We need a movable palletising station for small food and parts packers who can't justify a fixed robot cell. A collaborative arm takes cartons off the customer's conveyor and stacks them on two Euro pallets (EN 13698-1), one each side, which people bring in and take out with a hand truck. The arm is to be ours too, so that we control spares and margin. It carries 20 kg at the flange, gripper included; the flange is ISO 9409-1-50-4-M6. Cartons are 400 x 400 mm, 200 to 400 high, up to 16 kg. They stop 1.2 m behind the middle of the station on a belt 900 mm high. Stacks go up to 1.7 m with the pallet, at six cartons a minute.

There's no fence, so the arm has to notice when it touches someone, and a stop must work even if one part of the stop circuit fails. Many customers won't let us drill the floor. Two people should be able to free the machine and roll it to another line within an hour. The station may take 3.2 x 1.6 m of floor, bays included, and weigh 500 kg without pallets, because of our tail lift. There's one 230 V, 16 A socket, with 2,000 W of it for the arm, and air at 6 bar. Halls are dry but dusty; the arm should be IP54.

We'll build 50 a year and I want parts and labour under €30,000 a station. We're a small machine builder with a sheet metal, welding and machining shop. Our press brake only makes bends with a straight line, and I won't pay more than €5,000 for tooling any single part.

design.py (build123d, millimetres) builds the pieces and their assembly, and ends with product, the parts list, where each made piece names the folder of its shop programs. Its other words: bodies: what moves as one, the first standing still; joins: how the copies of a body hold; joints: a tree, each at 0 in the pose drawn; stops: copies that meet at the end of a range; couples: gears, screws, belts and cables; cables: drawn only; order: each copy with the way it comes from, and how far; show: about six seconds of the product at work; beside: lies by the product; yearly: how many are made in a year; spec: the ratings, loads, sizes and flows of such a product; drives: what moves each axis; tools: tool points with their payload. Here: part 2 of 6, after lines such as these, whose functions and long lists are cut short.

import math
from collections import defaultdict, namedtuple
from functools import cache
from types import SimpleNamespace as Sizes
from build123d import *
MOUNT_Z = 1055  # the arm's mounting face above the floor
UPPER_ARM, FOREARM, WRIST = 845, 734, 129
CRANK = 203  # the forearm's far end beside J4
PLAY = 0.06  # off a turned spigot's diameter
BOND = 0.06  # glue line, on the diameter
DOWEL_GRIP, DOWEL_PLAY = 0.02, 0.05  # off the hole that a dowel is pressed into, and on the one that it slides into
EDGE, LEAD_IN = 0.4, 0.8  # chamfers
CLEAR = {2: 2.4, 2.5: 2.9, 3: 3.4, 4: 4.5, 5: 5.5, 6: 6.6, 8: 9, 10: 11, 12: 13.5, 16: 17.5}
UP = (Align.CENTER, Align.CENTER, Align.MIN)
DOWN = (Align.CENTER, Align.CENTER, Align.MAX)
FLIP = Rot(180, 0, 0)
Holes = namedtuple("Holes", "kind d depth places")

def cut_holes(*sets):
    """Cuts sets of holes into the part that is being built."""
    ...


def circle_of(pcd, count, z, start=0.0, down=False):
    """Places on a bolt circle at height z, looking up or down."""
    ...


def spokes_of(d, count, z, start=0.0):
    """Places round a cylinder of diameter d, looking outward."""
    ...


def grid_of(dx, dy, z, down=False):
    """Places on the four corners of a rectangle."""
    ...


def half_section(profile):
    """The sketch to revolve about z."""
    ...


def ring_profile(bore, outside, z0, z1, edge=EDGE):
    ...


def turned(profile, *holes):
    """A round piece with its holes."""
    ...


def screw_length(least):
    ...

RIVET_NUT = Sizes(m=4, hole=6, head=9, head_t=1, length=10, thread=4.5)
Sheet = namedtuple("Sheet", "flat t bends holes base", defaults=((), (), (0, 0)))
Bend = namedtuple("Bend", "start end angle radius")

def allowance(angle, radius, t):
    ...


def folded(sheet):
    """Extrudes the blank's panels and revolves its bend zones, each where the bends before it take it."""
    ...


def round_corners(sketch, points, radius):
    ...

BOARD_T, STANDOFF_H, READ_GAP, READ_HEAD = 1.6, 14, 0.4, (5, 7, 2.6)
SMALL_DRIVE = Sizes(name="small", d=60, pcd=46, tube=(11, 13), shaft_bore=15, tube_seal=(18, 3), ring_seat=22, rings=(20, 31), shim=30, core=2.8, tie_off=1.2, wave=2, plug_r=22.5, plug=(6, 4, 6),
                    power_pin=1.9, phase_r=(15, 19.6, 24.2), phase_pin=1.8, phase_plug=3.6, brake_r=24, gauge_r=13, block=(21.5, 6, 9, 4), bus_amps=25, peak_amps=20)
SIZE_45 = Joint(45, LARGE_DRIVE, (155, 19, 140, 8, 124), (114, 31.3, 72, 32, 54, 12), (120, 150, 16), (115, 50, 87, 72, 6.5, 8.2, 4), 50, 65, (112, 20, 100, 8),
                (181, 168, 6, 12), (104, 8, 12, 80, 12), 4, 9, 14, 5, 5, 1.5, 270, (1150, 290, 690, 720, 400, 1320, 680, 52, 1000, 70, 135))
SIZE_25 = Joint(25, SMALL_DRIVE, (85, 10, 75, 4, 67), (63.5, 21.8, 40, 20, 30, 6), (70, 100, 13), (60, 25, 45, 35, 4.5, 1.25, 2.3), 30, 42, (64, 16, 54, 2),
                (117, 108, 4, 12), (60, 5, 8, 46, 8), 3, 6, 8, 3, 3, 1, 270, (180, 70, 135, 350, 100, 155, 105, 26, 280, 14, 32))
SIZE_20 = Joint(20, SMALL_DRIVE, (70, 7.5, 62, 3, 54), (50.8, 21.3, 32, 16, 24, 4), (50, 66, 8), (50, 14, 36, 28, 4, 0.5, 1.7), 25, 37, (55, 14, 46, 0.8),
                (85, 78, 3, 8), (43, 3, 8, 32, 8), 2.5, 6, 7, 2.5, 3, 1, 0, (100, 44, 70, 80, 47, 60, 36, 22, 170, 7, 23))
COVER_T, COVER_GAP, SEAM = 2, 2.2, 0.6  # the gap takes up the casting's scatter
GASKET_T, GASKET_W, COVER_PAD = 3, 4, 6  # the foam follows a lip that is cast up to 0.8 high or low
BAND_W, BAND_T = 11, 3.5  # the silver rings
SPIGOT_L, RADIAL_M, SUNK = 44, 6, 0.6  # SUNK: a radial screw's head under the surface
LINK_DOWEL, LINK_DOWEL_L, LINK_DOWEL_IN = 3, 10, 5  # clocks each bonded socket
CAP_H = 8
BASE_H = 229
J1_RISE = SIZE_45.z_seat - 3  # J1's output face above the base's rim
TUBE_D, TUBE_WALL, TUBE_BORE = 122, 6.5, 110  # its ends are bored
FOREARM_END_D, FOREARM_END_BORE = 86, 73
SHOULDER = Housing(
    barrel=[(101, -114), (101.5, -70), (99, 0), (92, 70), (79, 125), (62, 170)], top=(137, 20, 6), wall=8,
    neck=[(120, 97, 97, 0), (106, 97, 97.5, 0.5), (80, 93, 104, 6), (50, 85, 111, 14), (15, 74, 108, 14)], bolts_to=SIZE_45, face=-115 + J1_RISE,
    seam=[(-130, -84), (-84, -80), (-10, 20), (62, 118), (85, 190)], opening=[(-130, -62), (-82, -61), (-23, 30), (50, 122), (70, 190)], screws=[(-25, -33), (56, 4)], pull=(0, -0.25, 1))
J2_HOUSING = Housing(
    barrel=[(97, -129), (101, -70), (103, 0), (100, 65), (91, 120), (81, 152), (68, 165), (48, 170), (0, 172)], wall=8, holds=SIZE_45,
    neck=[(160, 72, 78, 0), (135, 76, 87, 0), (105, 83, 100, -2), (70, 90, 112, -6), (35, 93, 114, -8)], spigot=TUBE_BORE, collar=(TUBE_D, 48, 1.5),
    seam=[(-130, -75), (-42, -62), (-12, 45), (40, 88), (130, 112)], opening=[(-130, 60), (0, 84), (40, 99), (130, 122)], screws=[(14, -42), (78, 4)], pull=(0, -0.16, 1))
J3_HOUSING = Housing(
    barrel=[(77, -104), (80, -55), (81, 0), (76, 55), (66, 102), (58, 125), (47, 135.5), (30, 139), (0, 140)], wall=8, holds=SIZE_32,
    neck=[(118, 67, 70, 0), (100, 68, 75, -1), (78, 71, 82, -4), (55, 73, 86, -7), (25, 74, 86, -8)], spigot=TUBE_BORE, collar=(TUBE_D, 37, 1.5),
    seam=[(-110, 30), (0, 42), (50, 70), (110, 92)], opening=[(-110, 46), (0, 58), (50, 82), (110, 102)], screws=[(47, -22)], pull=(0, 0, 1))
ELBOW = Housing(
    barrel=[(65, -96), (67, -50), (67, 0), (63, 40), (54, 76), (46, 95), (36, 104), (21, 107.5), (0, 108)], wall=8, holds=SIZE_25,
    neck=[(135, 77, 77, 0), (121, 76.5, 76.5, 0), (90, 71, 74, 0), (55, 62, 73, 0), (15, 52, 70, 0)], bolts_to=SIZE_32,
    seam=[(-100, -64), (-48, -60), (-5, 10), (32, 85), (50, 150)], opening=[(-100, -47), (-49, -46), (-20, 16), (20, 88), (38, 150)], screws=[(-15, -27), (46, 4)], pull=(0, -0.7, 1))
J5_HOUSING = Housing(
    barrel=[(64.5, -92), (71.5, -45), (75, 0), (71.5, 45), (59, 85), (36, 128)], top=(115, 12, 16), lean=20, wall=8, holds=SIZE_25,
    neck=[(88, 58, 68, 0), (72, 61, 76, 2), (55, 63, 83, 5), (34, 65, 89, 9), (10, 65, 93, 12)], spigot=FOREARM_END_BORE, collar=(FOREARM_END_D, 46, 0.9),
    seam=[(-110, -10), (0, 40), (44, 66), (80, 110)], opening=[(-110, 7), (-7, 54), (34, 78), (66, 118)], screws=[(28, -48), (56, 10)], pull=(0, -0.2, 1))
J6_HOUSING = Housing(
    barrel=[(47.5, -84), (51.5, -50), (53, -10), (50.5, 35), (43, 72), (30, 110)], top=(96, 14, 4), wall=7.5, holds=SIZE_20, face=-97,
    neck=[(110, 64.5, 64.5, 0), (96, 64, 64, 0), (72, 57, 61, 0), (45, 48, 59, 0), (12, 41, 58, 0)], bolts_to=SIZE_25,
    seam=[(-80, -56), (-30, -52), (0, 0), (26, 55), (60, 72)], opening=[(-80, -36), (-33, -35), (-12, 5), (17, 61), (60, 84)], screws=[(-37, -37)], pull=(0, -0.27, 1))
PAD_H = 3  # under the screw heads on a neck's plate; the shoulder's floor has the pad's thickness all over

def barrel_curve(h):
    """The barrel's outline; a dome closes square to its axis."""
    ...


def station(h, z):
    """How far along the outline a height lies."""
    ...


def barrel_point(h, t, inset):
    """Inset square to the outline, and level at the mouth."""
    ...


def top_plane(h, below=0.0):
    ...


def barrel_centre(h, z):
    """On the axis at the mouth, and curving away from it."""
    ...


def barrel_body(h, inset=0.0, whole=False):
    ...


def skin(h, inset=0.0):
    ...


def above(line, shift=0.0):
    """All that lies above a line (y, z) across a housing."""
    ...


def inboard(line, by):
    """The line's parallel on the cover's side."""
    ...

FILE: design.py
def cover_screw_places(h):
    """Each screw's head lies just under the cover's surface."""
    places = []
    for z, angle in h.screws:
        spot, along = barrel_point(h, station(h, z), 0.3), barrel_curve(h) % station(h, z)
        lean = math.degrees(math.atan2(-along.X, along.Z))
        places += [Pos(barrel_centre(h, spot.Z)) * Rot(0, 0, turn) * Pos(spot.X, 0, 0) * Rot(0, 90 - lean, 0) for turn in (angle, 180 - angle)]
    return places


def link_plate(h):
    """Where the next cartridge's frame lies on a plate of this housing, and that cartridge: the neck's end, and the shoulder's floor."""
    plates = [(h.neck_end, h.bolts_to)] if h.bolts_to else []
    return plates + ([(Pos(0, 0, h.face) * FLIP, SIZE_45)] if h is SHOULDER else [])


def socket_screw_places(d):
    return spokes_of(d, 8, SPIGOT_L / 2, 22.5)


def radial_places(h, d):
    return [h.neck_end * at for at in socket_screw_places(d)]


def socket_dowel_place(d, bore):
    """In the end face of a tube of these diameters."""
    return Pos(0, (d + bore) / 4, 0)


def neck_dowel_place(h):
    return h.neck_end * socket_dowel_place(h.collar[0], h.spigot)


def housing_holes(h):
    holes = [Holes("tap through", 3, h.wall + 1, cover_screw_places(h))]
    if j := h.holds:
        holes.append(Holes("tap through", j.mount_m, j.seat_t, j.mount_places(h.face + j.z_seat)))
    for frame, j in link_plate(h):
        holes += [Holes("drill", CLEAR[j.link_m], j.link_t, [frame * at for at in j.link_places(0, False)]),
                  Holes("ream", j.dowel + DOWEL_PLAY, j.link_t, [frame * at for at in j.dowel_places(0, False)])]
    if h.spigot:
        holes += [Holes("ream", LINK_DOWEL - DOWEL_GRIP, LINK_DOWEL_IN, [neck_dowel_place(h)]), Holes("tap through", RADIAL_M, 11, radial_places(h, h.spigot))]
    return holes


def round_body(*profile):
    return turned(list(profile))


@cache
def housing_room(h, stock=0.0):
    """The room inside a casting, with its bores. stock: what is left on the faces that are machined."""
    with BuildPart() as room:
        add(skin(h, h.wall))
        if j := h.holds:
            seat = h.face + j.z_seat
            with Locations((0, 0, seat + j.seat_t)):
                Cylinder(j.flange_d / 2 + h.wall, 200, align=DOWN, mode=Mode.SUBTRACT)
            skirt, pilot = j.flange_d + 1 - 2 * stock, j.spline_d - 2 * stock
            revolve(half_section([(0, h.mouth - 30), (skirt, h.mouth - 30), (skirt, seat - stock), (pilot, seat - stock, 0.5), (pilot, seat + j.seat_t + 1), (0, seat + j.seat_t + 1)]), Axis.Z)
        else:
            split(bisect_by=Plane.XY.offset(h.face + SIZE_45.link_t), keep=Keep.TOP)
            skirt = SIZE_45.flange_d + 5 - 2 * stock
            revolve(half_section([(0, h.mouth - 30), (skirt, h.mouth - 30), (skirt, h.face - stock), (0, h.face - stock)]), Axis.Z)
        with Locations(h.neck_end):
            Box(300, 300, 2 * (h.bolts_to.link_t - PAD_H if h.bolts_to else 8), mode=Mode.SUBTRACT)
        for frame, j in link_plate(h):
            with Locations(frame):
                Cylinder(j.link_pcd / 2 + j.link_m, j.link_t + stock, align=DOWN, mode=Mode.SUBTRACT)
                Cylinder(j.link_pilot / 2 - stock, 2 * j.link_t + 10)
        if h.spigot:
            with Locations(h.neck_end * Pos(0, 0, -10)):
                Cylinder(h.spigot / 2 - 9, SPIGOT_L + 15, align=UP)
    return room.part


@cache
def housing_relief(h):
    """What the cover takes from the skin; a lip of the casting stays under its edge."""
    with BuildPart() as relief:
        add(above(h.seam))
        add(skin(h, COVER_T + COVER_GAP), mode=Mode.SUBTRACT)
        add(above(h.opening))
    return relief.part


@cache
def make_housing(h):
    with BuildPart() as casting:
        add(skin(h))
        if h.spigot:
            with Locations(h.neck_end):
                add(round_body((0, 0), (h.spigot - BOND, 0), (h.spigot - BOND, SPIGOT_L, LEAD_IN), (0, SPIGOT_L)))
        else:
            with Locations(h.neck_end):
                add(round_body((2 * (h.neck_r - BAND_T) - BOND, -BAND_W), (2 * h.neck_r + 20, -BAND_W), (2 * h.neck_r + 20, 1), (2 * (h.neck_r - BAND_T) - BOND, 1)), mode=Mode.SUBTRACT)
        add(housing_relief(h), mode=Mode.SUBTRACT)
        add(housing_room(h), mode=Mode.SUBTRACT)
        cut_holes(*housing_holes(h))
    return casting.part


KEYPAD_D, KEYPAD_T = 57, 1.5


def cover_room(h):
    """A pad under each screw reaches across the gap to the casting."""
    with BuildPart() as room:
        add(skin(h, COVER_T))
        with Locations(*cover_screw_places(h)):
            Cylinder(COVER_PAD / 2, COVER_T + COVER_GAP - 0.3, align=DOWN, mode=Mode.SUBTRACT)
    return room.part


@cache
def make_gasket(h):
    """Foam tape round the casting's lip, which the cover squeezes by a good quarter."""
    with BuildPart() as gasket:
        add(skin(h, COVER_T + COVER_GAP - GASKET_T))
        add(skin(h, COVER_T + COVER_GAP), mode=Mode.SUBTRACT)
        add(above(inboard(h.seam, 1.5 * SEAM)), mode=Mode.INTERSECT)
        add(above(inboard(h.seam, 1.5 * SEAM + GASKET_W)), mode=Mode.SUBTRACT)
    return gasket.part


@cache
def make_cover(h):
    with BuildPart() as cover:
        add(skin(h))
        add(cover_room(h), mode=Mode.SUBTRACT)
        add(above(h.seam, SEAM), mode=Mode.INTERSECT)
        cut_holes(Holes("countersink", 3, COVER_T + COVER_GAP + 1, cover_screw_places(h)))
        if h is J6_HOUSING:
            cut_holes(Holes("drill", KEYPAD_D + 0.4, 1, [top_plane(h).location]), Holes("drill", 8, COVER_T + 1, [top_plane(h).location]))
    return cover.part


@cache
def make_cap(h):
    """The silver crown on the shoulder's cover."""
    with BuildPart() as cap:
        add(barrel_body(h, whole=True))
        split(bisect_by=top_plane(h), keep=Keep.BOTTOM)
        fillet(cap.faces().filter_by(GeomType.PLANE).sort_by(Axis.Z)[-1].edges(), h.top[2])
        split(bisect_by=top_plane(h, CAP_H), keep=Keep.TOP)
        with Locations(top_plane(h, CAP_H).location):
            Cylinder(0.55 * h.barrel[0][0], CAP_H - COVER_T, align=UP, mode=Mode.SUBTRACT)
    return cap.part


def band_profile(h):
    return ring_profile(2 * (h.neck_r - BAND_T), 2 * h.neck_r + 0.6, -BAND_W, 0)


@cache
def make_band(h):
    return turned(band_profile(h))


COLLAR_SCREWS_Z, COLLAR_LIP = (11, 28), 3.5


def collar_width(h, z):
    """Half the collar's width, z beyond the neck's end."""
    d, length, power = h.collar
    return d / 2 + COLLAR_LIP + (h.neck_r - d / 2 - COLLAR_LIP) * (1 - z / length) ** power


def collar_screws(h):
    """Place and length of each screw of a collar half."""
    heads = [(collar_width(h, z) - 0.6, z) for z in COLLAR_SCREWS_Z]
    return [(spokes_of(2 * r, 1, z)[0], screw_length(r - h.collar[0] / 2 + 3.5)) for r, z in heads]


@cache
def make_collar(h):
    """One of two like halves that cover the radial screws; z runs out of the neck."""
    d, length, power = h.collar
    with BuildPart() as collar:
        for z in (SEAM, length / 3, 2 * length / 3, length):
            with BuildSketch(Plane.XY.offset(z).rotated((0, 0, 90))):
                Ellipse(collar_width(h, z) + 0.01 + (h.neck[0][2] - h.neck_r) * (1 - z / length) ** power, collar_width(h, z))
        loft()
        add(round_body((0, -1), (d + 0.1, -1), (d + 0.1, length + 1), (0, length + 1)), mode=Mode.SUBTRACT)
        split(bisect_by=Plane.YZ.offset(SEAM / 2), keep=Keep.TOP)
        cut_holes(Holes("countersink", 3, 14, [at for at, _ in collar_screws(h)]))
    return collar.part


def socket_holes(d, bore, end):
    """Where a tube's end, at the place end, is bonded over a spigot; the screws hold it while the bond cures, and back it up."""
    wall = (d - bore) / 2
    return [Holes("countersink", RADIAL_M, wall + 0.5, [end * at for at in socket_screw_places(d - 2 * SUNK)]),
            Holes("tap through", 3, wall + 0.3, [end * at for z in COLLAR_SCREWS_Z for at in spokes_of(d, 2, z)]),
            Holes("ream", LINK_DOWEL + DOWEL_PLAY, LINK_DOWEL_L - LINK_DOWEL_IN + 0.5, [end * socket_dowel_place(d, bore) * FLIP])]


TUBE_L = UPPER_ARM - J2_HOUSING.neck_y - J3_HOUSING.neck_y


def upper_tube_holes():
    return [holes for end in (Location(), Pos(0, 0, TUBE_L) * Rot(0, 180, 0)) for holes in socket_holes(TUBE_D, TUBE_BORE, end)]


def make_upper_tube():
    raw, deep = TUBE_D - 2 * TUBE_WALL, SPIGOT_L + 2
    return turned([(TUBE_BORE, 0, LEAD_IN), (TUBE_D, 0), (TUBE_D, TUBE_L), (TUBE_BORE, TUBE_L, LEAD_IN), (TUBE_BORE, TUBE_L - deep), (raw, TUBE_L - deep), (raw, deep), (TUBE_BORE, deep)], *upper_tube_holes())


# ---------------------------------------------------------------- forearm: z along J4 from J3, y toward the crank
FOREARM_ROOT, FOREARM_TIP = -ELBOW.face, FOREARM - J5_HOUSING.neck_y
FOREARM_WALL, FOREARM_SPANS, HUB_D, HUB_L, HUB_BORE, ROOT_R = 7, 12, 112, 30, 92, 64
HUB_SEAL = Sizes(bore=108, cord=2, floor=108.9, width=2.6, z=-6)  # the O-ring between hub and forearm, and its groove
FOREARM_ROWS = [(FOREARM_ROOT, 0, ROOT_R), (132, 0, ROOT_R), (180, 6, 60), (250, 29, 54), (330, 71, 49.5), (410, 123, 47), (485, 172, 45), (535, 196, 43.5),
                (572, CRANK, FOREARM_END_D / 2), (FOREARM_TIP, CRANK, FOREARM_END_D / 2)]  # z, y, radius


def forearm_at(z):
    """y, radius and slope of the centre line at z, on curves through the rows that never overshoot them."""
    rows = FOREARM_ROWS
    rates = [[(q - p) / (b[0] - a[0]) for p, q in zip(a[1:], b[1:])] for a, b in zip(rows, rows[1:])]
    slopes = [[0, 0], *([2 * p * q / (p + q) if p * q > 0 else 0 for p, q in zip(a, b)] for a, b in zip(rates, rates[1:])), [0, 0]]
    k = max(i for i in range(len(rows) - 1) if rows[i][0] <= z + 1e-6)
    step = rows[k + 1][0] - rows[k][0]
    t, ends = (z - rows[k][0]) / step, list(zip(rows[k][1:], rows[k + 1][1:], slopes[k], slopes[k + 1]))
    y, r = ((1 + 2 * t) * (1 - t) ** 2 * a + t * (1 - t) ** 2 * step * p + t * t * (3 - 2 * t) * b + t * t * (t - 1) * step * q for a, b, p, q in ends)
    a, b, p, q = ends[0]
    return y, r, 6 * t * (1 - t) * (b - a) / step + (1 - t) * (1 - 3 * t) * p + t * (3 * t - 2) * q


@cache
def forearm_body(inset=0.0):
    """Round and straight at both ends, and lofted between them."""
    start, end = FOREARM_ROWS[1][0], FOREARM_ROWS[-2][0]
    with BuildPart() as body:
        for k in range(FOREARM_SPANS + 1):
            y, r, slope = forearm_at(z := start + (end - start) * k / FOREARM_SPANS)
            with BuildSketch(Plane((0, y, z), x_dir=(0, 1, 0), z_dir=(0, 0, 1))):
                Ellipse((r - inset) * math.hypot(1, slope), r - inset) if 0 < k < FOREARM_SPANS else Circle(r - inset)
        loft(ruled=inset > 0)
        for (z0, y, r), (z1, _, _) in (FOREARM_ROWS[:2], FOREARM_ROWS[-2:]):
            with BuildSketch(Plane((0, y, z0), x_dir=(0, 1, 0), z_dir=(0, 0, 1))):
                Circle(r - inset)
            extrude(amount=z1 - z0)
    return body.part


FOREARM_ROOT_END, FOREARM_TIP_END = Pos(0, 0, FOREARM_ROOT), Pos(0, CRANK, FOREARM_TIP) * FLIP  # z points into the forearm


@cache
def forearm_room(stock=0.0):
    with BuildPart() as room:
        add(forearm_body(FOREARM_WALL))
        for end, bore, depth, ledge in ((FOREARM_ROOT_END, HUB_D, HUB_L, HUB_BORE + 2), (FOREARM_TIP_END, FOREARM_END_BORE, SPIGOT_L + 1, FOREARM_END_BORE - 8)):
            with Locations(end):
                Box(200, 200, 2 * (depth + 6), mode=Mode.SUBTRACT)
                add(round_body((0, -20), (bore - 2 * stock, -20), (bore - 2 * stock, depth - stock), (ledge, depth - stock), (ledge, depth + 8), (0, depth + 8)))
    return room.part


def hub_screw_places(d):
    return spokes_of(d, 8, 0.6 * HUB_L)


def forearm_holes():
    return [Holes("countersink", RADIAL_M, ROOT_R - HUB_D / 2 + 0.5, [FOREARM_ROOT_END * at for at in hub_screw_places(2 * (ROOT_R - SUNK))]),
            Holes("ream", LINK_DOWEL + DOWEL_PLAY, 6.5, [FOREARM_ROOT_END * Pos(0, 0, HUB_L) * socket_dowel_place(HUB_D, HUB_BORE) * FLIP]),
            *socket_holes(FOREARM_END_D, FOREARM_END_BORE, FOREARM_TIP_END)]


def make_forearm():
    with BuildPart() as forearm:
        add(forearm_body())
        add(forearm_room(), mode=Mode.SUBTRACT)
        with Locations(FOREARM_ROOT_END):
            Cone(HUB_D / 2 + LEAD_IN, HUB_D / 2 - 1, LEAD_IN + 1, align=UP, mode=Mode.SUBTRACT)
        cut_holes(*forearm_holes())
    return forearm.part


def forearm_hub_profile():
    j = SIZE_25
    return [(j.link_pilot, -j.link_t, EDGE), (HUB_BORE, -j.link_t), (HUB_BORE, -HUB_L, EDGE), (HUB_D - PLAY, -HUB_L, LEAD_IN), (HUB_D - PLAY, 0, EDGE), (j.link_pilot, 0, EDGE)]


HUB_DOWEL_AT = Pos(0, 0, -HUB_L) * socket_dowel_place(HUB_D, HUB_BORE) * FLIP


def forearm_hub_holes():
    j = SIZE_25
    return [Holes("drill", CLEAR[j.link_m], j.link_t, j.link_places(0, False)), Holes("ream", j.dowel + DOWEL_PLAY, j.link_t, j.dowel_places(0, False)),
            Holes("ream", LINK_DOWEL - DOWEL_GRIP, LINK_DOWEL_IN, [HUB_DOWEL_AT]),
            Holes("tap through", RADIAL_M, (HUB_D - HUB_BORE) / 2 + 0.5, [Rot(0, 180, 0) * at for at in hub_screw_places(HUB_D)])]


def make_forearm_hub():
    """In J4's frame. The forearm slides over it dry, and comes off with its eight radial screws"""
    s = HUB_SEAL
    with BuildPart() as hub:
        revolve(half_section(forearm_hub_profile()), Axis.Z)
        with BuildSketch(Plane.XZ):
            with Locations((s.floor / 2, s.z)):
                Rectangle(s.cord, s.width, align=(Align.MIN, Align.CENTER))
        revolve(axis=Axis.Z, mode=Mode.SUBTRACT)
        cut_holes(*forearm_hub_holes())
    return hub.part


# ---------------------------------------------------------------- base: z from the mounting face
BASE_OUTLINE = [(124, 0), (123.5, 20), (114.5, 52), (106.5, 88), (103.3, 130), (100.5, BASE_H)]  # radius, z: a straight band round the foot, the flare, and a straight taper
BASE_BORE, BASE_PCD, BASE_M, BASE_TURN = 188, 226, 10, 45
SCALLOP = Sizes(back=101.5, floor=12, half=28, top=92, radius=9)  # high enough for its screw and the driver to come straight down
BASE_DOWEL, BASE_DOWEL_L, BASE_DOWEL_PCD = 8, 20, 218
LID_D, LID_T, LID_PCD, FOOT_BORE, FOOT_T = 186, 3, 172, 156, 14
J1_FRAME = Pos(0, 0, BASE_H + J1_RISE) * Rot(0, 0, 225) * FLIP
BASE_SEAT = BASE_H + J1_RISE - SIZE_45.z_seat
SOCKET_AT = Rot(0, 0, 180 - BASE_TURN) * Pos(112, 0, 30) * Rot(0, 90, 0)
SPOT_FACE = (30, 12)  # the socket's flat seat in the flared wall
# The earth screw stands inside, on a masked spot of the foot's ledge; its key goes through one of the cartridge's screw holes
BASE_EARTH = Rot(0, 0, 180) * Pos(SIZE_45.mount_pcd / 2, 0, FOOT_T) * Rot(0, 0, -90)


@cache
def base_body():
    with BuildPart() as body:
        for rows in (BASE_OUTLINE[:2], BASE_OUTLINE[1:-1], BASE_OUTLINE[-2:]):
            for r, z in rows:
                with BuildSketch(Plane.XY.offset(z)):
                    Circle(r)
            loft(ruled=len(rows) == 2)
    return body.part.rotate(Axis.Z, 45)


def base_room(stock=0.0):
    j, ring = SIZE_45, BASE_SEAT - SIZE_45.seat_t
    top = [(j.spline_d - 2 * stock, BASE_H + 10)] if stock else [(j.spline_d, BASE_SEAT, 0.5), (j.flange_d + 1, BASE_SEAT), (j.flange_d + 1, BASE_H + 10)]
    foot = [(FOOT_BORE, -10)] if stock else [(LID_D + 0.6, -10), (LID_D + 0.6, LID_T + 0.2), (FOOT_BORE, LID_T + 0.2)]
    return round_body((0, -10), *foot, (FOOT_BORE, FOOT_T), (BASE_BORE, FOOT_T, 3), (BASE_BORE, ring, 3), (j.spline_d - 2 * stock, ring), *top, (0, BASE_H + 10))


def scallop_corners():
    """Centres of the scallop's three round corners, (across, z)."""
    s = SCALLOP
    return [(s.radius - s.half, s.floor + s.radius), (s.half - s.radius, s.floor + s.radius), (0, s.top)]


def base_dowel_places(z, turn=0, down=False):
    return circle_of(BASE_DOWEL_PCD, 2, z, 45 + turn, down)


def base_holes():
    j = SIZE_45
    return [Holes("tap through", j.mount_m, j.seat_t, [J1_FRAME * at for at in j.mount_places(j.z_seat)]),
            Holes("drill", CLEAR[BASE_M], SCALLOP.floor, circle_of(BASE_PCD, 4, 0, down=True)), Holes("ream", BASE_DOWEL + DOWEL_PLAY, BASE_DOWEL_L / 2 + 0.5, base_dowel_places(0, down=True)),
            Holes("tap through", 4, FOOT_T - LID_T - 0.2, circle_of(LID_PCD, 4, LID_T + 0.2, 45, True)), Holes("tap fine", 20, 20, [SOCKET_AT]),
            Holes("tap through", 6, FOOT_T - LID_T - 0.2, [BASE_EARTH * Pos(0, 0, LID_T + 0.2 - FOOT_T) * FLIP]),
            Holes("tap", 4, 5, spokes_of(2 * BASE_OUTLINE[0][0], 2, BASE_OUTLINE[1][1] / 2, 45))]  # spare, in the foot's band


def make_base():
    with BuildPart() as base:
        add(base_body())
        add(base_room(), mode=Mode.SUBTRACT)
        with BuildSketch(Plane.YZ.offset(SCALLOP.back)):
            Polygon(*scallop_corners(), align=None)
            offset(amount=SCALLOP.radius)
        scallop = extrude(amount=30, mode=Mode.PRIVATE)
        with PolarLocations(0, 4):
            add(scallop, mode=Mode.SUBTRACT)
        cut_holes(Holes("counterbore", *SPOT_FACE, [SOCKET_AT * Pos(0, 0, SPOT_FACE[1])]), *base_holes())
    return base.part


def base_lid_sheet():
    with BuildSketch() as flat:
        Circle(LID_D / 2)
    return Sheet(flat.face(), LID_T, holes=[Holes("countersink", 4, LID_T, circle_of(LID_PCD, 4, 0, 45, True))])


def make_base_lid():
    return folded(base_lid_sheet())


def make_base_socket():
    return turned([(0, -22), (15, -22), (15, -26), (20, -26, 1), (20, 0), (27, 0), (27, 6, 1), (22, 6), (22, 14), (0, 14)])


def make_base_plug():
    return turned([(22, 6), (27, 6, 1), (27, 26, 1), (23, 28), (22, 52), (15, 66), (11.5, 66), (11.5, 14.5), (22, 14.5)])


# ---------------------------------------------------------------- tool flange, in J6's frame: ISO 9409-1-50-4-M6
FLANGE_D, FLANGE_T, FLANGE_SKIRT = 91, WRIST + J6_HOUSING.face, 5.5
ISO_PCD, ISO_BORE, ISO_DEPTH = 50, 31.5, 14
ISO_STEP_D, ISO_STEP_H = 63, 8  # raised on the face, clear of the flange board's screw holes
IO_ROOM = Sizes(inner=58, outer=84, depth=17, channel=8.6, channel_depth=12, board=(60, 82), spacer=3)
IO_PAD = Sizes(long=15, wide=8, t=3.5, angle=211)  # takes the 24 V converter's heat to the flange
HARNESS_PLUG, HARNESS_PLUG_R, LIGHT_PLUG_R = (6, 9, 5), 33.8, 36.5  # on the flange board
HARNESS_PINS = [(-0.8, 2.8, 2), (-0.8, -2.8, 2), (2, 1.1, 0.8), (2, -1.1, 0.8)]  # outward, aside and hole of plus, minus and the field bus's pair
HARNESS_CLAMP = Sizes(r=22.5, long=9, grip=0.3, squeeze=1.5)  # in the channel
TOOL_SOCKETS = [at * Pos(0, 0, 0.2) for at in spokes_of(FLANGE_D, 2, -7.5, 90)]
FLANGE_SEAT = 8  # under the heads of the screws into J6
LIGHT = Sizes(bore=SIZE_20.flange_d + 1.5, high=6, strip=(4, 1.2), notch=3, under=5, angle=335)  # the strip, and the groove in which its leads are potted till they are under J6's screw heads
WRIST_SEAL_T = 2.2  # squeezed to 1.5 between the light ring and the wrist's mouth


def tool_flange_profile():
    pilot, skirt = SIZE_20.link_pilot, SIZE_20.flange_d + 1
    return [(10, ISO_DEPTH - FLANGE_T), (ISO_BORE, ISO_DEPTH - FLANGE_T), (ISO_BORE, -FLANGE_T, EDGE), (ISO_STEP_D, -FLANGE_T, EDGE),
            (ISO_STEP_D, ISO_STEP_H - FLANGE_T), (FLANGE_D, ISO_STEP_H - FLANGE_T, 1.5), (FLANGE_D, FLANGE_SKIRT, EDGE),
            (skirt, FLANGE_SKIRT, EDGE), (skirt, 0), (pilot, 0, EDGE), (pilot, 1 - IO_ROOM.depth), (10, 1 - IO_ROOM.depth)]


def iso_places(z, down=True):
    return circle_of(ISO_PCD, 4, z, 45, down)


def io_screw_places(z):
    return circle_of(sum(IO_ROOM.board) / 2, 3, z, 0)


def io_pad_place(z):
    return circle_of(sum(IO_ROOM.board) / 2, 1, z, IO_PAD.angle)[0]


def tool_flange_holes():
    j, face = SIZE_20, -FLANGE_T
    return [Holes("counterbore", 6, FLANGE_T - FLANGE_SEAT, j.link_places(face)), Holes("drill", CLEAR[3], FLANGE_T, j.link_places(face)), Holes("tap", 6, 10, iso_places(face)),
            Holes("ream", 6, 6, circle_of(ISO_PCD, 1, face, 0, True)), Holes("ream", j.dowel + DOWEL_PLAY, 5, j.dowel_places(0, False)),
            Holes("counterbore", LIGHT.notch, FLANGE_SKIRT + LIGHT.under, circle_of(j.flange_d + 1, 1, FLANGE_SKIRT, LIGHT.angle)),
            Holes("tap", 2.5, 4.1, io_screw_places(-IO_ROOM.depth)), Holes("tap fine", 8, 5, TOOL_SOCKETS)]

def make_tool_flange():
    room = IO_ROOM
    with BuildPart() as flange:
        revolve(half_section(tool_flange_profile()), Axis.Z)
        with BuildSketch():
            Circle(room.outer / 2)
            Circle(room.inner / 2, mode=Mode.SUBTRACT)
        extrude(amount=-room.depth, mode=Mode.SUBTRACT)
        with Locations((-room.inner / 2 + 6, 0, 0)):
            Box(20, room.channel, room.channel_depth, align=DOWN, mode=Mode.SUBTRACT)
        cut_holes(*tool_flange_holes())
    return flange.part


def make_harness_clamp():
    """As it comes: it stands on the channel's floor with a flute over each strand, and J6's output face presses it on them."""
    c, core = HARNESS_CLAMP, SMALL_DRIVE.core
    with BuildPart() as clamp:
        Box(c.long, IO_ROOM.channel + c.grip, IO_ROOM.channel_depth + c.squeeze, align=UP)
        with BuildSketch(Plane.YZ):
            with GridLocations(core, 0, 3, 1):
                SlotOverall(2 * core, core - 0.2, rotation=90)
        extrude(amount=c.long / 2, both=True, mode=Mode.SUBTRACT)
    return clamp.part


def make_flange_plug():
    return turned([(0, -1.2), (14, -1.2), (14, 0), (10, 0), (10, 2), (0, 2)])


def make_io_board():
    with BuildPart() as board:
        with BuildSketch():
            Circle(IO_ROOM.board[1] / 2)
            Circle(IO_ROOM.board[0] / 2, mode=Mode.SUBTRACT)
        extrude(amount=BOARD_T)
        cut_holes(Holes("drill", 2.7, BOARD_T, io_screw_places(BOARD_T)), *(Holes("drill", d, BOARD_T, [Pos(-HARNESS_PLUG_R - x, -y, BOARD_T)]) for x, y, d in HARNESS_PINS))
    return board.part


def make_io_pad():
    """As it comes; the board squeezes it by a seventh."""
    with BuildPart() as pad:
        Box(IO_PAD.wide, IO_PAD.long, IO_PAD.t, align=UP)
    return pad.part


def make_tool_socket():
    """In its square shroud."""
    with BuildPart() as socket:
        with BuildSketch():
            RectangleRounded(18, 16, 3)
        extrude(amount=6)
        with Locations((0, 0, 1)):
            Cylinder(6, 5, align=UP, mode=Mode.SUBTRACT)
        revolve(half_section([(0, -6), (8, -6, 0.5), (8, 6, 0.5), (6, 6), (6, 1), (0, 1)]), Axis.Z)
    return socket.part


def make_tool_plug():
    return turned([(8, 1.5), (10.5, 1.5, 0.4), (10.5, 11, 0.4), (9, 11), (9, 20), (6, 26), (0, 26), (0, 6), (8, 6)])


def make_socket_cap():
    """Keeps the spare socket dry"""
    return turned([(8, 1.5), (10.5, 1.5, 0.4), (10.5, 8, LEAD_IN), (0, 8), (0, 6), (8, 6)])


def make_wrist_seal():
    """Its PTFE face slides on the wrist's milled mouth, and closes the way to the flange board."""
    return turned(ring_profile(LIGHT.bore + 0.5, FLANGE_D + 1.5, 0, WRIST_SEAL_T, 0.2))


def make_light_ring():
    """A diffuser on the flange's skirt, stepped for the strip."""
    (wide, t), bore, outside = LIGHT.strip, LIGHT.bore, FLANGE_D + 2
    return turned([(bore + 2 * t, 0), (outside, 0, EDGE), (outside, LIGHT.high, EDGE), (bore, LIGHT.high), (bore, wide + 0.5), (bore + 2 * t, wide + 0.5)])


def make_light_strip():
    wide, t = LIGHT.strip
    return turned(ring_profile(LIGHT.bore + BOND, LIGHT.bore + 2 * t - BOND, 0.5, wide + 0.5, 0.2))


# The halves on +x of a small key toward the neck, a side key, the wide key and the middle one, before the rim trims them
KEYS = [[(1.5, 15), (9, 11.5), (30, 26), (1.5, 30)], [(11.5, 9), (15.5, -30), (30, -30), (30, 22)], [(0, -6), (0, -30), (12.5, -30), (10, -6)], [(0, -3), (8, -3), (7, 9), (0, 12)]]
KEY_RIM, KEY_CORNER, KEY_H = 3.5, 2, 1.2


def make_keypad():
    """Five keys round a sixth; the foil senses a finger through them, and they don't move"""
    with BuildPart() as pad:
        Cylinder(KEYPAD_D / 2, KEYPAD_T, align=UP)
        with BuildSketch(Plane.XY.offset(KEYPAD_T)) as keys:
            for corners in KEYS:
                Polygon(*corners, align=None)
            mirror(about=Plane.YZ)
            Circle(KEYPAD_D / 2 - KEY_RIM, mode=Mode.INTERSECT)
            fillet(keys.vertices().filter_by(lambda v: abs(v.X) > 1 and abs(v.Y) > 1), KEY_CORNER)
        extrude(amount=KEY_H)
    return pad.part


def make_key_foil():
    return turned([(0, 0), (KEYPAD_D, 0), (KEYPAD_D, 0.4), (0, 0.4)])


# ================================================================ gripper: z up from the plate's underside
CUP_PITCH, LOBE_R, WAIST, END_WAIST = 148, 21, 118, 114
PLATE_T, RIM_W, RIM_FLOOR, WINDOW = 8, 9, 4, (84, 124)
RIM_ROUND = [(0, PLATE_T - 3), (1.2, PLATE_T - 0.2), (4, PLATE_T + 1)]  # inset and height of the rim's rounded edge
GRIP_H = 208  # the flange above the plate
FOOT_X, FOOT_Y, LEG, SHOE_H = 62, 68, (28, 30), 24
HUB_R, HUB_H, PORT_Z, PORT_D = 44, 58, 48, 10
G_QUARTER, CUP_D, CUP_H, STEM_HEX = 13.16, 64, 34, 6  # G1/4 stems
CUPS = [(i * CUP_PITCH, j * CUP_PITCH) for i in (-1, 1) for j in (-1, 0, 1)]
FEET = [Pos(i * FOOT_X, j * FOOT_Y, PLATE_T) * Rot(0, 0, math.degrees(math.atan2(j * FOOT_Y, i * FOOT_X))) for i in (-1, 1) for j in (-1, 1)]
PORTS = [Pos(0, 0, GRIP_H - PORT_Z) * Rot(0, 0, side + turn) * Pos(HUB_R - 4, 0, 0) * Rot(0, 90, 0) for side, turns in ((180, (22, 0, -22)), (0, (-22, 0, 22))) for turn in turns]
EJECTOR_BUSH = (G_QUARTER, 20, 8)
GUARD = (16, 12, 30)  # the ejector's block with non-return valve, vacuum switch and release valve
GUARD_AT = Rot(0, 0, 180) * Pos(0, 12 + GUARD[1] / 2, -4 - GUARD[2])
SHOE_SCREW = (-12, 25)  # on a shoe's tab
LIMITER = (6.4, 9, 12)  # steel sleeves that take the M6 screws' load off the plastic
LIMITER_HEAD = (13.5, 1.5)  # their flange, on which the plastic hangs
LIMITER_HOLE, GLUE_GAP = LIMITER[1] + 0.2, 0.1


@cache
def gripper_outline(inset):
    with BuildSketch() as outline:
        Rectangle(2 * WAIST, 2 * END_WAIST)
        for x, y in CUPS:
            SlotCenterPoint((x * 0.7, y * 0.7), (x, y), 2 * LOBE_R)
        hollows = outline.vertices().filter_by(lambda v: min((Vector(v) - Vector(c)).length for c in CUPS) > LOBE_R + 1)
        fillet(hollows.filter_by(lambda v: abs(v.Y) > 60), 45)
        fillet(outline.vertices().filter_by(lambda v: abs(abs(v.X) - WAIST) < 0.01 and abs(v.Y) < 30), 24)
        if inset:
            offset(amount=-inset)
    return outline.face()


def hand_of(foot):
    return math.copysign(1, foot.position.X * foot.position.Y)


def shoe_screw_places():
    return [at * Pos(SHOE_SCREW[0], SHOE_SCREW[1] * hand_of(at), 0) for at in FEET]


def gripper_plate_sheet():
    with BuildSketch() as flat:
        add(gripper_outline(RIM_W + 0.3))
        RectangleRounded(*WINDOW, 8, mode=Mode.SUBTRACT)
        with Locations(*CUPS):
            Circle(G_QUARTER / 2 + 0.2, mode=Mode.SUBTRACT)
    return Sheet(flat.face(), PLATE_T, holes=[Holes("drill", LIMITER_HOLE, PLATE_T, FEET), Holes("drill", CLEAR[5], PLATE_T, shoe_screw_places())], base=(WAIST - 30, 0))


def make_gripper_plate():
    return folded(gripper_plate_sheet())


def make_gripper_rim():
    """A bumper round the plate, with a ledge under it that the cups' stems clamp."""
    with BuildPart() as rim:
        extrude(Pos(0, 0, -RIM_FLOOR) * gripper_outline(0), RIM_FLOOR + RIM_ROUND[0][1], dir=(0, 0, 1))
        loft([Pos(0, 0, z) * gripper_outline(inset) for inset, z in RIM_ROUND])
        extrude(gripper_outline(RIM_W), PLATE_T + 2, dir=(0, 0, 1), mode=Mode.SUBTRACT)
        with BuildSketch():
            RectangleRounded(2 * WAIST - 36, 2 * END_WAIST - 36, 20)
            with Locations(*CUPS):
                Circle(G_QUARTER / 2 + 0.3)
        extrude(amount=-RIM_FLOOR, mode=Mode.SUBTRACT)
    return rim.part


def make_leg_shoe(hand):
    with BuildPart() as shoe:
        with BuildSketch():
            RectangleRounded(LEG[0] + 6, LEG[1] + 6, 10)
        extrude(amount=SHOE_H)
        with BuildSketch():
            SlotCenterPoint(Vector(SHOE_SCREW) / 2, SHOE_SCREW, 16)
        extrude(amount=4)
        with BuildSketch(Plane.XY.offset(4)):
            RectangleRounded(LEG[0] + 0.8, LEG[1] + 0.8, 7.4)
        extrude(amount=SHOE_H, mode=Mode.SUBTRACT)
        cut_holes(Holes("drill", LIMITER_HOLE, 4, [Pos(0, 0, 4)]), Holes("drill", CLEAR[5], 4, [Pos(*SHOE_SCREW, 4)]))
        if hand < 0:
            mirror(about=Plane.XZ, mode=Mode.REPLACE)
    return shoe.part


@cache
def leg_body():
    """Upright in its shoe, then arching in to the hub."""
    reach, foot = math.hypot(FOOT_X, FOOT_Y), PLATE_T + 4
    with BuildPart() as leg:
        with BuildLine(Plane.XZ, mode=Mode.PRIVATE) as arch:
            Spline((reach, foot + SHOE_H), (reach - 5, 95), (reach - 28, 152), (26, GRIP_H - 26), tangents=((0, 1), (-0.85, 0.5)))
        for k in range(7):
            with BuildSketch(Plane(arch.line @ (k / 6), x_dir=(0, 1, 0), z_dir=arch.line % (k / 6))):
                RectangleRounded(LEG[1], LEG[0], 7)
        loft()
        with BuildSketch(Plane((reach, 0, foot))):
            RectangleRounded(*LEG, 7)
        extrude(amount=SHOE_H)
    return leg.part


def make_gripper_hub():
    """Its channels lead from the ejector's seat to six tube ports."""
    top, under = GRIP_H, GRIP_H - HUB_H
    with BuildPart() as hub:
        revolve(half_section([(0, under), (2 * HUB_R - 8, under, 2), (2 * HUB_R - 8, top - 30), (2 * HUB_R, top - 22), (2 * HUB_R, top, 1), (ISO_BORE - 0.4, top), (ISO_BORE - 0.4, top + 4, LEAD_IN), (0, top + 4)]), Axis.Z)
        for foot in FEET:
            add(leg_body().rotate(Axis.Z, foot.orientation.Z))
        cut_holes(Holes("drill", LIMITER_HEAD[0] + 0.4, HUB_H - LIMITER[2], iso_places(under)), Holes("drill", LIMITER_HOLE, HUB_H, iso_places(top, False)),
                  Holes("drill", 6 + GLUE_GAP, 6, circle_of(ISO_PCD, 1, top, 180)), Holes("drill", 7, 10, [at * Pos(0, 0, 4) * FLIP for at in FEET]),
                  Holes("drill", 6, 20, [at * Pos(0, 0, 4) * FLIP for at in FEET]), Holes("drill", EJECTOR_BUSH[1] + GLUE_GAP, 20, [Pos(0, 0, under) * FLIP]),
                  Holes("drill", PORT_D + GLUE_GAP, 11, [at * Pos(0, 0, 1) for at in PORTS]), Holes("drill", 2.8, HUB_R - 10, PORTS),
                  Holes("drill", PORT_D + 2, 20, [at * Pos(0, 0, 21) for at in PORTS]))
    return hub.part


def make_limiter():
    (bore, outside, length), (head, t) = LIMITER, LIMITER_HEAD
    return turned([(bore, -t), (head, -t), (head, 0), (outside, 0), (outside, length, EDGE), (bore, length)])


def make_port_cartridge():
    return turned([(4, -10), (PORT_D, -10, 0.5), (PORT_D, 1), (9, 1), (9, 3), (11, 3), (11, 4.5), (6, 4.5), (6, -7), (4, -7)])


def make_ejector():
    """Hangs under the hub; its air elbow points along -x."""
    with BuildPart() as ejector:
        revolve(half_section([(8, 8), (G_QUARTER, 8, 0.5), (G_QUARTER, 0), (26, 0), (26, -38, 2), (16, -38), (16, -84, 2), (0, -84), (0, -10), (8, -10)]), Axis.Z)
        with Locations(Pos(0, 0, -74) * Rot(0, -90, 0)):
            Cylinder(7, 34, align=UP)
        with Locations(GUARD_AT):
            Box(*GUARD, align=UP)
    return ejector.part


def make_cup_stem():
    with BuildPart() as stem:
        with BuildSketch(Plane.XY.offset(-RIM_FLOOR)):
            RegularPolygon(10, 6, major_radius=False)
        extrude(amount=-STEM_HEX)
        revolve(half_section([(0, -RIM_FLOOR - STEM_HEX - 6), (12, -RIM_FLOOR - STEM_HEX - 6), (12, -RIM_FLOOR), (G_QUARTER, -RIM_FLOOR), (G_QUARTER, PLATE_T + 8, 0.6), (0, PLATE_T + 8)]), Axis.Z)
        Hole(2.5)
    return stem.part


def make_suction_cup():
    top, d = -RIM_FLOOR - STEM_HEX, CUP_D
    outside = [(26, 0), (34, -3), (d - 2, -9), (d - 2, -11), (40, -15), (d - 2, -20), (d - 2, -22), (42, -26), (d, 1 - CUP_H), (d, -CUP_H)]
    inside = [(d - 4, -CUP_H), (32, -26), (32, -6), (12, -6), (12, 0)]  # without its folds
    return turned([(across, top + z) for across, z in outside + inside])


def make_cup_fitting():
    with BuildPart() as fitting:
        with BuildSketch():
            RegularPolygon(8.5, 6, major_radius=False)
        extrude(amount=11)
        revolve(half_section([(0, 11), (13, 11), (13, 23, 1), (10, 23), (10, 25), (13, 25), (13, 26.5), (0, 26.5)]), Axis.Z)
        cut_holes(Holes("drill", G_QUARTER, 9, [FLIP]), Holes("drill", 6, 14, [Pos(0, 0, 26.5)]), Holes("drill", 4, 27, [FLIP]))
    return fitting.part


# ================================================================ conduit holders: z along the link, x outward from its axis
CONDUIT_D, HOLDER_W, HOLDER_RISE, STRAP_W, STRAP_T = 28, 26, 50, 18, 2


@cache
def make_holder(d):
    """A saddle for a link of diameter d, slotted for its strap, under a ring in which the conduit slides."""
    r = d / 2
    with BuildPart() as holder:
        with BuildSketch():
            with Locations((r + HOLDER_RISE, 0)):
                Circle(CONDUIT_D / 2 + 9)
            with Locations((r + 2, 0)):
                RectangleRounded(20, 36, 4)
            with Locations((r + HOLDER_RISE / 2 - 4, 0)):
                Rectangle(HOLDER_RISE / 2, 22)
            with Locations((r + HOLDER_RISE, 0)):
                Circle(CONDUIT_D / 2 + 1.5, mode=Mode.SUBTRACT)
            Circle(r, mode=Mode.SUBTRACT)
        extrude(amount=HOLDER_W / 2, both=True)
        Cylinder(r + STRAP_T, STRAP_W + 0.5, mode=Mode.SUBTRACT)
    return holder.part


def make_conduit_end():
    """Locks in the conduit's last ribs, and by its two flanges in the last holder's ring; its nose grips the hose."""
    half, ring, flange = HOLDER_W / 2, CONDUIT_D + 3, CONDUIT_D + 8
    return turned([(CONDUIT_D, -half - 3), (flange, -half - 3, EDGE), (flange, -half), (ring, -half), (ring, half), (flange, half), (flange, half + 3, EDGE), (14, half + 6), (8, half + 6),
                   (8, half), (CONDUIT_D, half)])


def make_hose_union():
    return turned([(8, -19), (12, -19), (12, -17), (14, -17, EDGE), (14, -3), (11, -2), (11, 2), (14, 3), (14, 17, EDGE), (12, 17), (12, 19), (8, 19)])


def make_holder_latch():
    """About the ring's centre."""
    with BuildPart() as latch:
        with BuildSketch():
            Circle(CONDUIT_D / 2 + 14)
            Circle(CONDUIT_D / 2 + 9, mode=Mode.SUBTRACT)
            with Locations(Rot(0, 0, -55) * Pos(CONDUIT_D, 0)):
                Rectangle(CONDUIT_D, 28, mode=Mode.INTERSECT)
        extrude(amount=9, both=True)
    return latch.part


@cache
def make_strap(d):
    with BuildPart() as strap:
        Cylinder(d / 2 + STRAP_T, STRAP_W)
        with Locations(Rot(0, 0, -42) * Pos(d / 2 + 2, 0, 0)):
            Box(8, 14, STRAP_W)
        Cylinder(d / 2, STRAP_W, mode=Mode.SUBTRACT)
    return strap.part


# ================================================================ floor frame
PALLET, PALLET_CORNER, NAIL_HEAD = (1200, 800, 144), 17, 8  # EN 13698-1
BAY_Y, BAY_W, STOP_X = 495, 840, -562  # the inner guides' faces, the width of a bay, the back stops' faces
GUIDE = Sizes(t=5, wide=112, high=52, rear=-660, flare=620, tip=718, flare_angle=32, anchors=[-565 + 299 * k for k in range(5)], bolts=(-642, -612), bolt_z=30)
TIE_X, TIE_W, TIE_T, TIE_BOLT_Y = 450, 60, 10, 425
SPINDLE_X, SPINDLE_Y, DOCK_T, DOCK_BOLTS = 378, 250, 10, (-27, 27)
DOCK_Z = GUIDE.t + TIE_T
SENSOR_L, SENSOR_PLUG_L, FOOT_PAD_T = 45, 38, 3


def guide_sheet(hand):
    """The upright's outer face lies on y = 0, and the floor flange toward -y for hand 1."""
    g, t = GUIDE, GUIDE.t
    bend, root = allowance(90, t, t), -2 * t
    top, tab_end = root + bend + g.high - 2 * t, g.flare + 100
    slit, flare_x = g.flare - 22, g.flare + 6
    corners = [(g.rear, -g.wide), (g.tip, -g.wide), (g.tip, root - 1), (slit, root - 1), (slit, root + bend + 1), (tab_end, root + bend + 1), (tab_end, top), (g.rear, top)]
    with BuildSketch() as flat:
        Polygon(*[(x, hand * y) for x, y in corners][::hand], align=None)
        for picked, radius in (((0, 7), 10), ((1, 2), 40), ((6,), 22)):
            round_corners(flat, [(corners[k][0], hand * corners[k][1]) for k in picked], radius)
        with Locations(*[(x, -hand * 66) for x in g.anchors]):
            Circle(CLEAR[10] / 2, mode=Mode.SUBTRACT)
        with Locations(*[(x, hand * (root + bend + g.bolt_z - 2 * t)) for x in g.bolts]):
            Circle(CLEAR[8] / 2, mode=Mode.SUBTRACT)
    upright = Bend(*[(g.rear - 1, hand * (root + bend / 2)), (slit + 1, hand * (root + bend / 2))][::hand], 90, t)
    flare = Bend((flare_x, hand * top + 1 if hand > 0 else -root - bend), (flare_x, root + bend if hand > 0 else -top - 1), g.flare_angle, t)
    return Sheet(flat.face(), t, [flare, upright], base=(0, -hand * 40))


@cache
def make_guide(hand):
    return folded(guide_sheet(hand))


def back_stop_sheet():
    """x across the bay, y up; two ears fold back along the guides."""
    t, bend = GUIDE.t, allowance(90, GUIDE.t, GUIDE.t)
    half, ear = BAY_W / 2 - 2 * t, STOP_X - 2 * t - GUIDE.rear
    with BuildSketch() as flat:
        with Locations((0, GUIDE.high / 2)):
            RectangleRounded(2 * (half + bend + ear), GUIDE.high, 5)
        with Locations(*[(side * (half + bend + STOP_X - 2 * t - x), GUIDE.bolt_z) for side in (-1, 1) for x in GUIDE.bolts]):
            Circle(CLEAR[8] / 2, mode=Mode.SUBTRACT)
    bends = [Bend(*[(side * (half + bend / 2), y) for y in (GUIDE.high + 1, -1)][::side], 90, t) for side in (-1, 1)]
    return Sheet(flat.face(), t, bends, [Holes("tap fine", 18, t, [Pos(0, GUIDE.high / 2, 0) * FLIP])], (100, 20))


def make_back_stop():
    return folded(back_stop_sheet())


def make_pallet_sensor():
    """Its face stays behind the stop's, where no pallet can strike it."""
    return turned([(0, 0.5), (18, 0.5), (18, SENSOR_L, 1), (12, SENSOR_L), (12, SENSOR_L + 9, 0.6), (0, SENSOR_L + 9)])


def make_sensor_plug():
    """M12, IEC 61076-2-101: it comes off when the cabinet leaves its dock."""
    return turned([(12, 1), (15, 1, EDGE), (15, 13, EDGE), (13, 13), (13, 30), (8, SENSOR_PLUG_L), (0, SENSOR_PLUG_L), (0, 9), (12, 9)])


def make_sensor_nut():
    with BuildPart() as nut:
        with BuildSketch():
            RegularPolygon(12, 6, major_radius=False)
            Circle(9, mode=Mode.SUBTRACT)
        extrude(amount=4)
    return nut.part


def tie_sheet():
    """Its slots open toward the cabinet: with two nuts eased it slides off, and the castors have a level way out"""
    with BuildSketch() as flat:
        RectangleRounded(TIE_W, 2 * (BAY_Y - 14), 4)
        with Locations(*[(-TIE_W / 2, side * TIE_BOLT_Y) for side in (-1, 1)]):
            SlotCenterToCenter(TIE_W, CLEAR[8] + 1, mode=Mode.SUBTRACT)
    return Sheet(flat.face(), TIE_T, holes=[Holes("tap through", 10, TIE_T, [Pos(0, side * SPINDLE_Y + y, TIE_T) for side in (-1, 1) for y in DOCK_BOLTS])])


def make_tie():
    return folded(tie_sheet())


def dock_plate_sheet():
    """About the spindle."""
    reach = TIE_X - SPINDLE_X
    with BuildSketch() as flat:
        with Locations(((reach + TIE_W / 2 - 45) / 2, 0)):
            RectangleRounded(reach + TIE_W / 2 + 45, 110, 6)
        Circle(CLEAR[16] / 2, mode=Mode.SUBTRACT)
        with Locations(*[(reach, y) for y in DOCK_BOLTS]):
            Circle(CLEAR[10] / 2, mode=Mode.SUBTRACT)
    return Sheet(flat.face(), DOCK_T, base=(30, 0))


def make_dock_plate():
    return folded(dock_plate_sheet())


def make_levelling_foot():
    with BuildPart() as foot:
        revolve(half_section([(0, 0), (58, 0), (58, FOOT_PAD_T), (60, FOOT_PAD_T), (60, DOCK_Z, 4), (16, DOCK_Z), (16, 150, 1), (0, 150)]), Axis.Z)
        with Locations((11.5, 0, 60), (-11.5, 0, 60)):
            Box(10, 16, 14, mode=Mode.SUBTRACT)  # flats for a 13 spanner
    return foot.part


# ================================================================ cabinet
LONG, WIDE, CORNER, SKIN_T = 850, 600, 90, 2
PLINTH_Z, SHELL_Z, SHELL_GAP, DECK_Z, DECK_T = 95, 245, 2, 820, 3
DOOR_W, DOOR_Z, DOOR_GAP, DOOR_EDGE, DOOR_PROUD = 600, (157, 786), 3, 16, 2
LATCH_X, LATCH_Z, LATCH_L = -262, 458, 12
HINGE_X, HINGE_DEPTH, HINGE_D = DOOR_W / 2 - 12, 9.5, 6  # behind the door's face
VENT, VENT_Z = 125, (380, 660)  # in the back wall
MAINS_GLAND, HOSE_GLAND, VALVE_GLAND = (-110, 300), (170, 300), (125, 620)  # y and z on the back wall
AIR_UNIT, AIR_UNIT_BOLTS = (125, 520), (140, 70)  # outside, away from all that is live
SWITCH = Sizes(at=(-125, 720), plate=64, plate_t=5, bolts=48, shaft=6, body=(60, 58))  # the main switch
RELEASE_KEY, INFEED = (-125, 620), (-125, 540)  # the brake release and the conveyor's socket in the back wall
BUTTON_HOLE, INFEED_M, INFEED_FLANGE = 22.5, 16, 3  # IEC 60947-5-1; an M12 socket to IEC 61076-2-101
DOOR_STOP = Sizes(long=550, aside=13, lip=30, seal=(12, 5), squeeze=1.5, x=-10, z=525)  # aside: its web from the opening, which leaves the tongue room
STOP_DEPTH = DOOR_EDGE - DOOR_PROUD - SKIN_T + DOOR_STOP.seal[1] - DOOR_STOP.squeeze  # of its lip behind the skin
LEVEL_AT = (352, -238)
CHASSIS_Z, CHASSIS_T, BALLAST, BALLAST_BOLTS = 105, 20, (560, 520, 25), (500, 470)
BOX_TUBE, BOX_WALL, POST_X, POST_Y, CROSS_X = 60, 4, 330, 170, 110
RAIL_TOP = DECK_Z - DECK_T
POST_L = RAIL_TOP - BOX_TUBE - CHASSIS_Z - CHASSIS_T
COLUMN_PLATE, COLUMN_BOLTS, COLUMN_W, COLUMN_WALL, ARM_PLATE_D, ARM_PLATE_T = (300, 400, 15), (240, 2 * POST_Y), 120, 8, 268, 24.5
FACING = 0.5  # ground off the arm plate after welding
COLUMN_L = MOUNT_Z - ARM_PLATE_T - RAIL_TOP - COLUMN_PLATE[2]
GUSSET = (80, COLUMN_L - 30, 8)
DECK_STUDS, STUD_HOLE, CRUSH_TUBE, LEAD_HOLE = (560, 2 * POST_Y), 8.5, (11, 16), 40
GLAND_HOLE, CONDUIT_HOLE = 20.4, 32.4
CASTOR_X, CASTOR_Y, CASTOR_H, CASTOR_BOLTS, WHEEL = 215, 215, 103, (80, 60), (80, 32)
AXLE = Pos(26, 0, WHEEL[0] / 2 - CASTOR_H) * Rot(90, 0, 0)
CONTROLLER, CONTROLLER_BOLTS = (525, 390, 290), (544, 120)
CONTROLLER_EARTH = Pos(0, 80, CONTROLLER[2]) * Rot(0, 0, 90)  # its bare earth boss
PANEL, PANEL_Z, PANEL_STUDS = (720, 250, 2), 620, (2 * POST_X, 190)
HOOD = Sizes(long=660, wide=556, corner=14, top=350, top_corner=160, t=3.2, notch=(304, 450), screws=(-275, 0, 275), screw_z=15, gap=1.5, spare_at=198, conduit=(50, 226), lead=(-232, 0))
HOOD_H = MOUNT_Z - DECK_Z
HOOD_LEAN = math.degrees(math.atan2((HOOD.wide - HOOD.top) / 2, HOOD_H))


def spindle_places(z):
    return grid_of(2 * SPINDLE_X, 2 * SPINDLE_Y, z)


def chassis_sheet():
    with BuildSketch() as flat:
        RectangleRounded(LONG - 2 * SKIN_T - 0.4, WIDE - 2 * SKIN_T, CORNER - SKIN_T)  # the plinth's sides lie against it
        with Locations((-POST_X, 0)):
            Circle(LEAD_HOLE / 2, mode=Mode.SUBTRACT)  # for the pallet sensors' leads
    castors = [wheel * at for wheel in grid_of(2 * CASTOR_X, 2 * CASTOR_Y, 0) for at in grid_of(*CASTOR_BOLTS, 0, True)]
    return Sheet(flat.face(), CHASSIS_T, holes=[Holes("tap through", 16, CHASSIS_T, spindle_places(CHASSIS_T)), Holes("tap through", 8, CHASSIS_T, castors),
                                                Holes("tap through", 12, CHASSIS_T, grid_of(BALLAST_BOLTS[0], 200, CHASSIS_T))])


def make_chassis():
    return folded(chassis_sheet())


def ballast_sheet():
    t = BALLAST[2]
    with BuildSketch() as flat:
        RectangleRounded(*BALLAST[:2], 20)
    return Sheet(flat.face(), t, holes=[Holes("countersink", 12, t, grid_of(BALLAST_BOLTS[0], 200, t)), Holes("tap", 6, 12, grid_of(*CONTROLLER_BOLTS, t))])


def make_ballast():
    return folded(ballast_sheet())


def box_tube(wide, wall, length, *holes):
    with BuildPart() as tube:
        with BuildSketch():
            RectangleRounded(wide, wide, 2 * wall)
            RectangleRounded(wide - 2 * wall, wide - 2 * wall, wall, mode=Mode.SUBTRACT)
        extrude(amount=length)
        cut_holes(*holes)
    return tube.part


def make_post():
    return box_tube(BOX_TUBE, BOX_WALL, POST_L)


LONG_RAIL_L, CROSS_RAIL_L = 2 * POST_X + BOX_TUBE, 2 * POST_Y - BOX_TUBE


def long_rail_holes():
    return [Holes("drill", CRUSH_TUBE[1], BOX_TUBE, [Pos(-BOX_TUBE / 2, 0, (LONG_RAIL_L + side * COLUMN_BOLTS[0]) / 2) * Rot(0, -90, 0) for side in (-1, 1)])]


def make_long_rail():
    return box_tube(BOX_TUBE, BOX_WALL, LONG_RAIL_L, *long_rail_holes())


def make_crush_tube():
    """Welded through a rail, round a column bolt, and dressed flush."""
    with BuildPart() as tube:
        Cylinder(CRUSH_TUBE[1] / 2, BOX_TUBE, align=UP)
        Hole(CRUSH_TUBE[0] / 2)
    return tube.part


def make_cross_rail():
    return box_tube(BOX_TUBE, BOX_WALL, CROSS_RAIL_L)


def make_column():
    return box_tube(COLUMN_W, COLUMN_WALL, COLUMN_L)


def column_plate_sheet():
    with BuildSketch() as flat:
        RectangleRounded(*COLUMN_PLATE[:2], 15)
        Circle(30, mode=Mode.SUBTRACT)
    return Sheet(flat.face(), COLUMN_PLATE[2], holes=[Holes("drill", CLEAR[10], COLUMN_PLATE[2], grid_of(*COLUMN_BOLTS, COLUMN_PLATE[2]))], base=(80, 0))


def make_column_plate():
    return folded(column_plate_sheet())


def arm_plate_sheet():
    with BuildSketch() as flat:
        Circle(ARM_PLATE_D / 2)
    return Sheet(flat.face(), ARM_PLATE_T + FACING)


def arm_plate_holes():
    return [Holes("tap through", BASE_M, ARM_PLATE_T, circle_of(BASE_PCD, 4, ARM_PLATE_T, BASE_TURN)),
            Holes("ream", BASE_DOWEL - DOWEL_GRIP, BASE_DOWEL_L / 2, base_dowel_places(ARM_PLATE_T, BASE_TURN))]


def make_arm_plate():
    with BuildPart() as plate:
        extrude(arm_plate_sheet().flat, ARM_PLATE_T)
        cut_holes(*arm_plate_holes())
    return plate.part


def gusset_sheet():
    foot, high, t = GUSSET
    with BuildSketch() as flat:
        Polygon((12, 0), (foot, 0), (foot, 12), (12, high), (0, high), (0, 12), align=None)
    return Sheet(flat.face(), t, base=(20, 20))


def make_gusset():
    return folded(gusset_sheet())


PLINTH_BAND, SHELL_BAND = (PLINTH_Z, SHELL_Z - SHELL_GAP), (SHELL_Z, RAIL_TOP)
OPENING_W = DOOR_W + 2 * DOOR_GAP  # of the doorway, and of the flat panels between the two ends
SILL_BAND, HEADER_BAND = (PLINTH_Z, DOOR_Z[0] - DOOR_GAP), (DOOR_Z[1] + DOOR_GAP, RAIL_TOP)
# Each panel's x runs to the right as seen from outside, and y is the height. The butt seams are dressed flush
FRONT_WALL, FAR_WALL, BACK_WALL, NEAR_WALL = (Rot(0, 0, 90 * k) * Plane(((WIDE if k % 2 else LONG) / 2 - SKIN_T, 0, 0), x_dir=(0, 1, 0), z_dir=(1, 0, 0)).location for k in range(4))


def flat_panel_sheet(z0, z1):
    with BuildSketch() as flat:
        with Locations((0, (z0 + z1) / 2)):
            Rectangle(OPENING_W, z1 - z0)
    return Sheet(flat.face(), SKIN_T, base=(0, (z0 + z1) / 2))


def end_panel_sheet(z0, z1):
    """An end wall with its two rolled corners, as far as the doorway."""
    bend, half, leg = allowance(90, CORNER - SKIN_T, SKIN_T), WIDE / 2 - CORNER, (LONG - OPENING_W) / 2 - CORNER
    with BuildSketch() as flat:
        with Locations((0, (z0 + z1) / 2)):
            Rectangle(2 * (half + bend + leg), z1 - z0)
    bends = [Bend(*[(side * (half + bend / 2), z) for z in (z1 + 1, z0 - 1)][::side], -90, CORNER - SKIN_T) for side in (-1, 1)]
    return Sheet(flat.face(), SKIN_T, bends, base=(half - 10, (z0 + z1) / 2))


def back_wall(y, z):
    """A place on the shell's outside."""
    return Plane((-LONG / 2, y, z), x_dir=(0, -1, 0), z_dir=(-1, 0, 0)).location


def air_nut_places():
    return [back_wall(*AIR_UNIT) * at for at in grid_of(*AIR_UNIT_BOLTS, 0)]


def back_panel_sheet():
    blank = end_panel_sheet(*SHELL_BAND)
    with BuildSketch() as flat:
        add(blank.flat)
        with Locations(*[(0, z) for z in VENT_Z]):
            Rectangle(VENT, VENT, mode=Mode.SUBTRACT)
        for (y, z), d in (*((spot, GLAND_HOLE) for spot in (MAINS_GLAND, HOSE_GLAND, VALVE_GLAND, SWITCH.at)), (RELEASE_KEY, BUTTON_HOLE), (INFEED, INFEED_M + 0.3)):
            with Locations((-y, z)):
                Circle(d / 2, mode=Mode.SUBTRACT)
        with Locations((-SWITCH.at[0], SWITCH.at[1])):
            with GridLocations(SWITCH.bolts, SWITCH.bolts, 2, 2):
                Circle(CLEAR[5] / 2, mode=Mode.SUBTRACT)
    return blank._replace(flat=flat.face(), holes=[Holes("drill", RIVET_NUT.hole, SKIN_T + 0.3, [BACK_WALL.inverse() * at for at in air_nut_places()])])


def make_flat_panel(band):
    return folded(flat_panel_sheet(*band))


def make_end_panel(band):
    return folded(end_panel_sheet(*band))


def make_back_panel():
    return folded(back_panel_sheet())


def hood_screw_places(inset):
    """On the hood's two long sides, inset from its outside."""
    return [Rot(0, 0, turn) * Pos(x, -HOOD.wide / 2, 0) * Rot(90 - HOOD_LEAN, 0, 0) * Pos(0, HOOD.screw_z, -inset) for turn in (0, 180) for x in HOOD.screws]


BRACKET = Sizes(t=4, root=352, cheek=440, half=90, nose=552, tray=250, nose_l=92, nose_angle=30, way=475, studs=[(x, y) for x in (368, 404) for y in (-50, 50)])
PIVOT_X, PIVOT_Z, EAR_R, TILT = 400, 864, 21, 56
DECK_SLOT_X, DECK_SLOT, GROMMET_HOLE = 280, (200, 44), 16  # for the console's cables
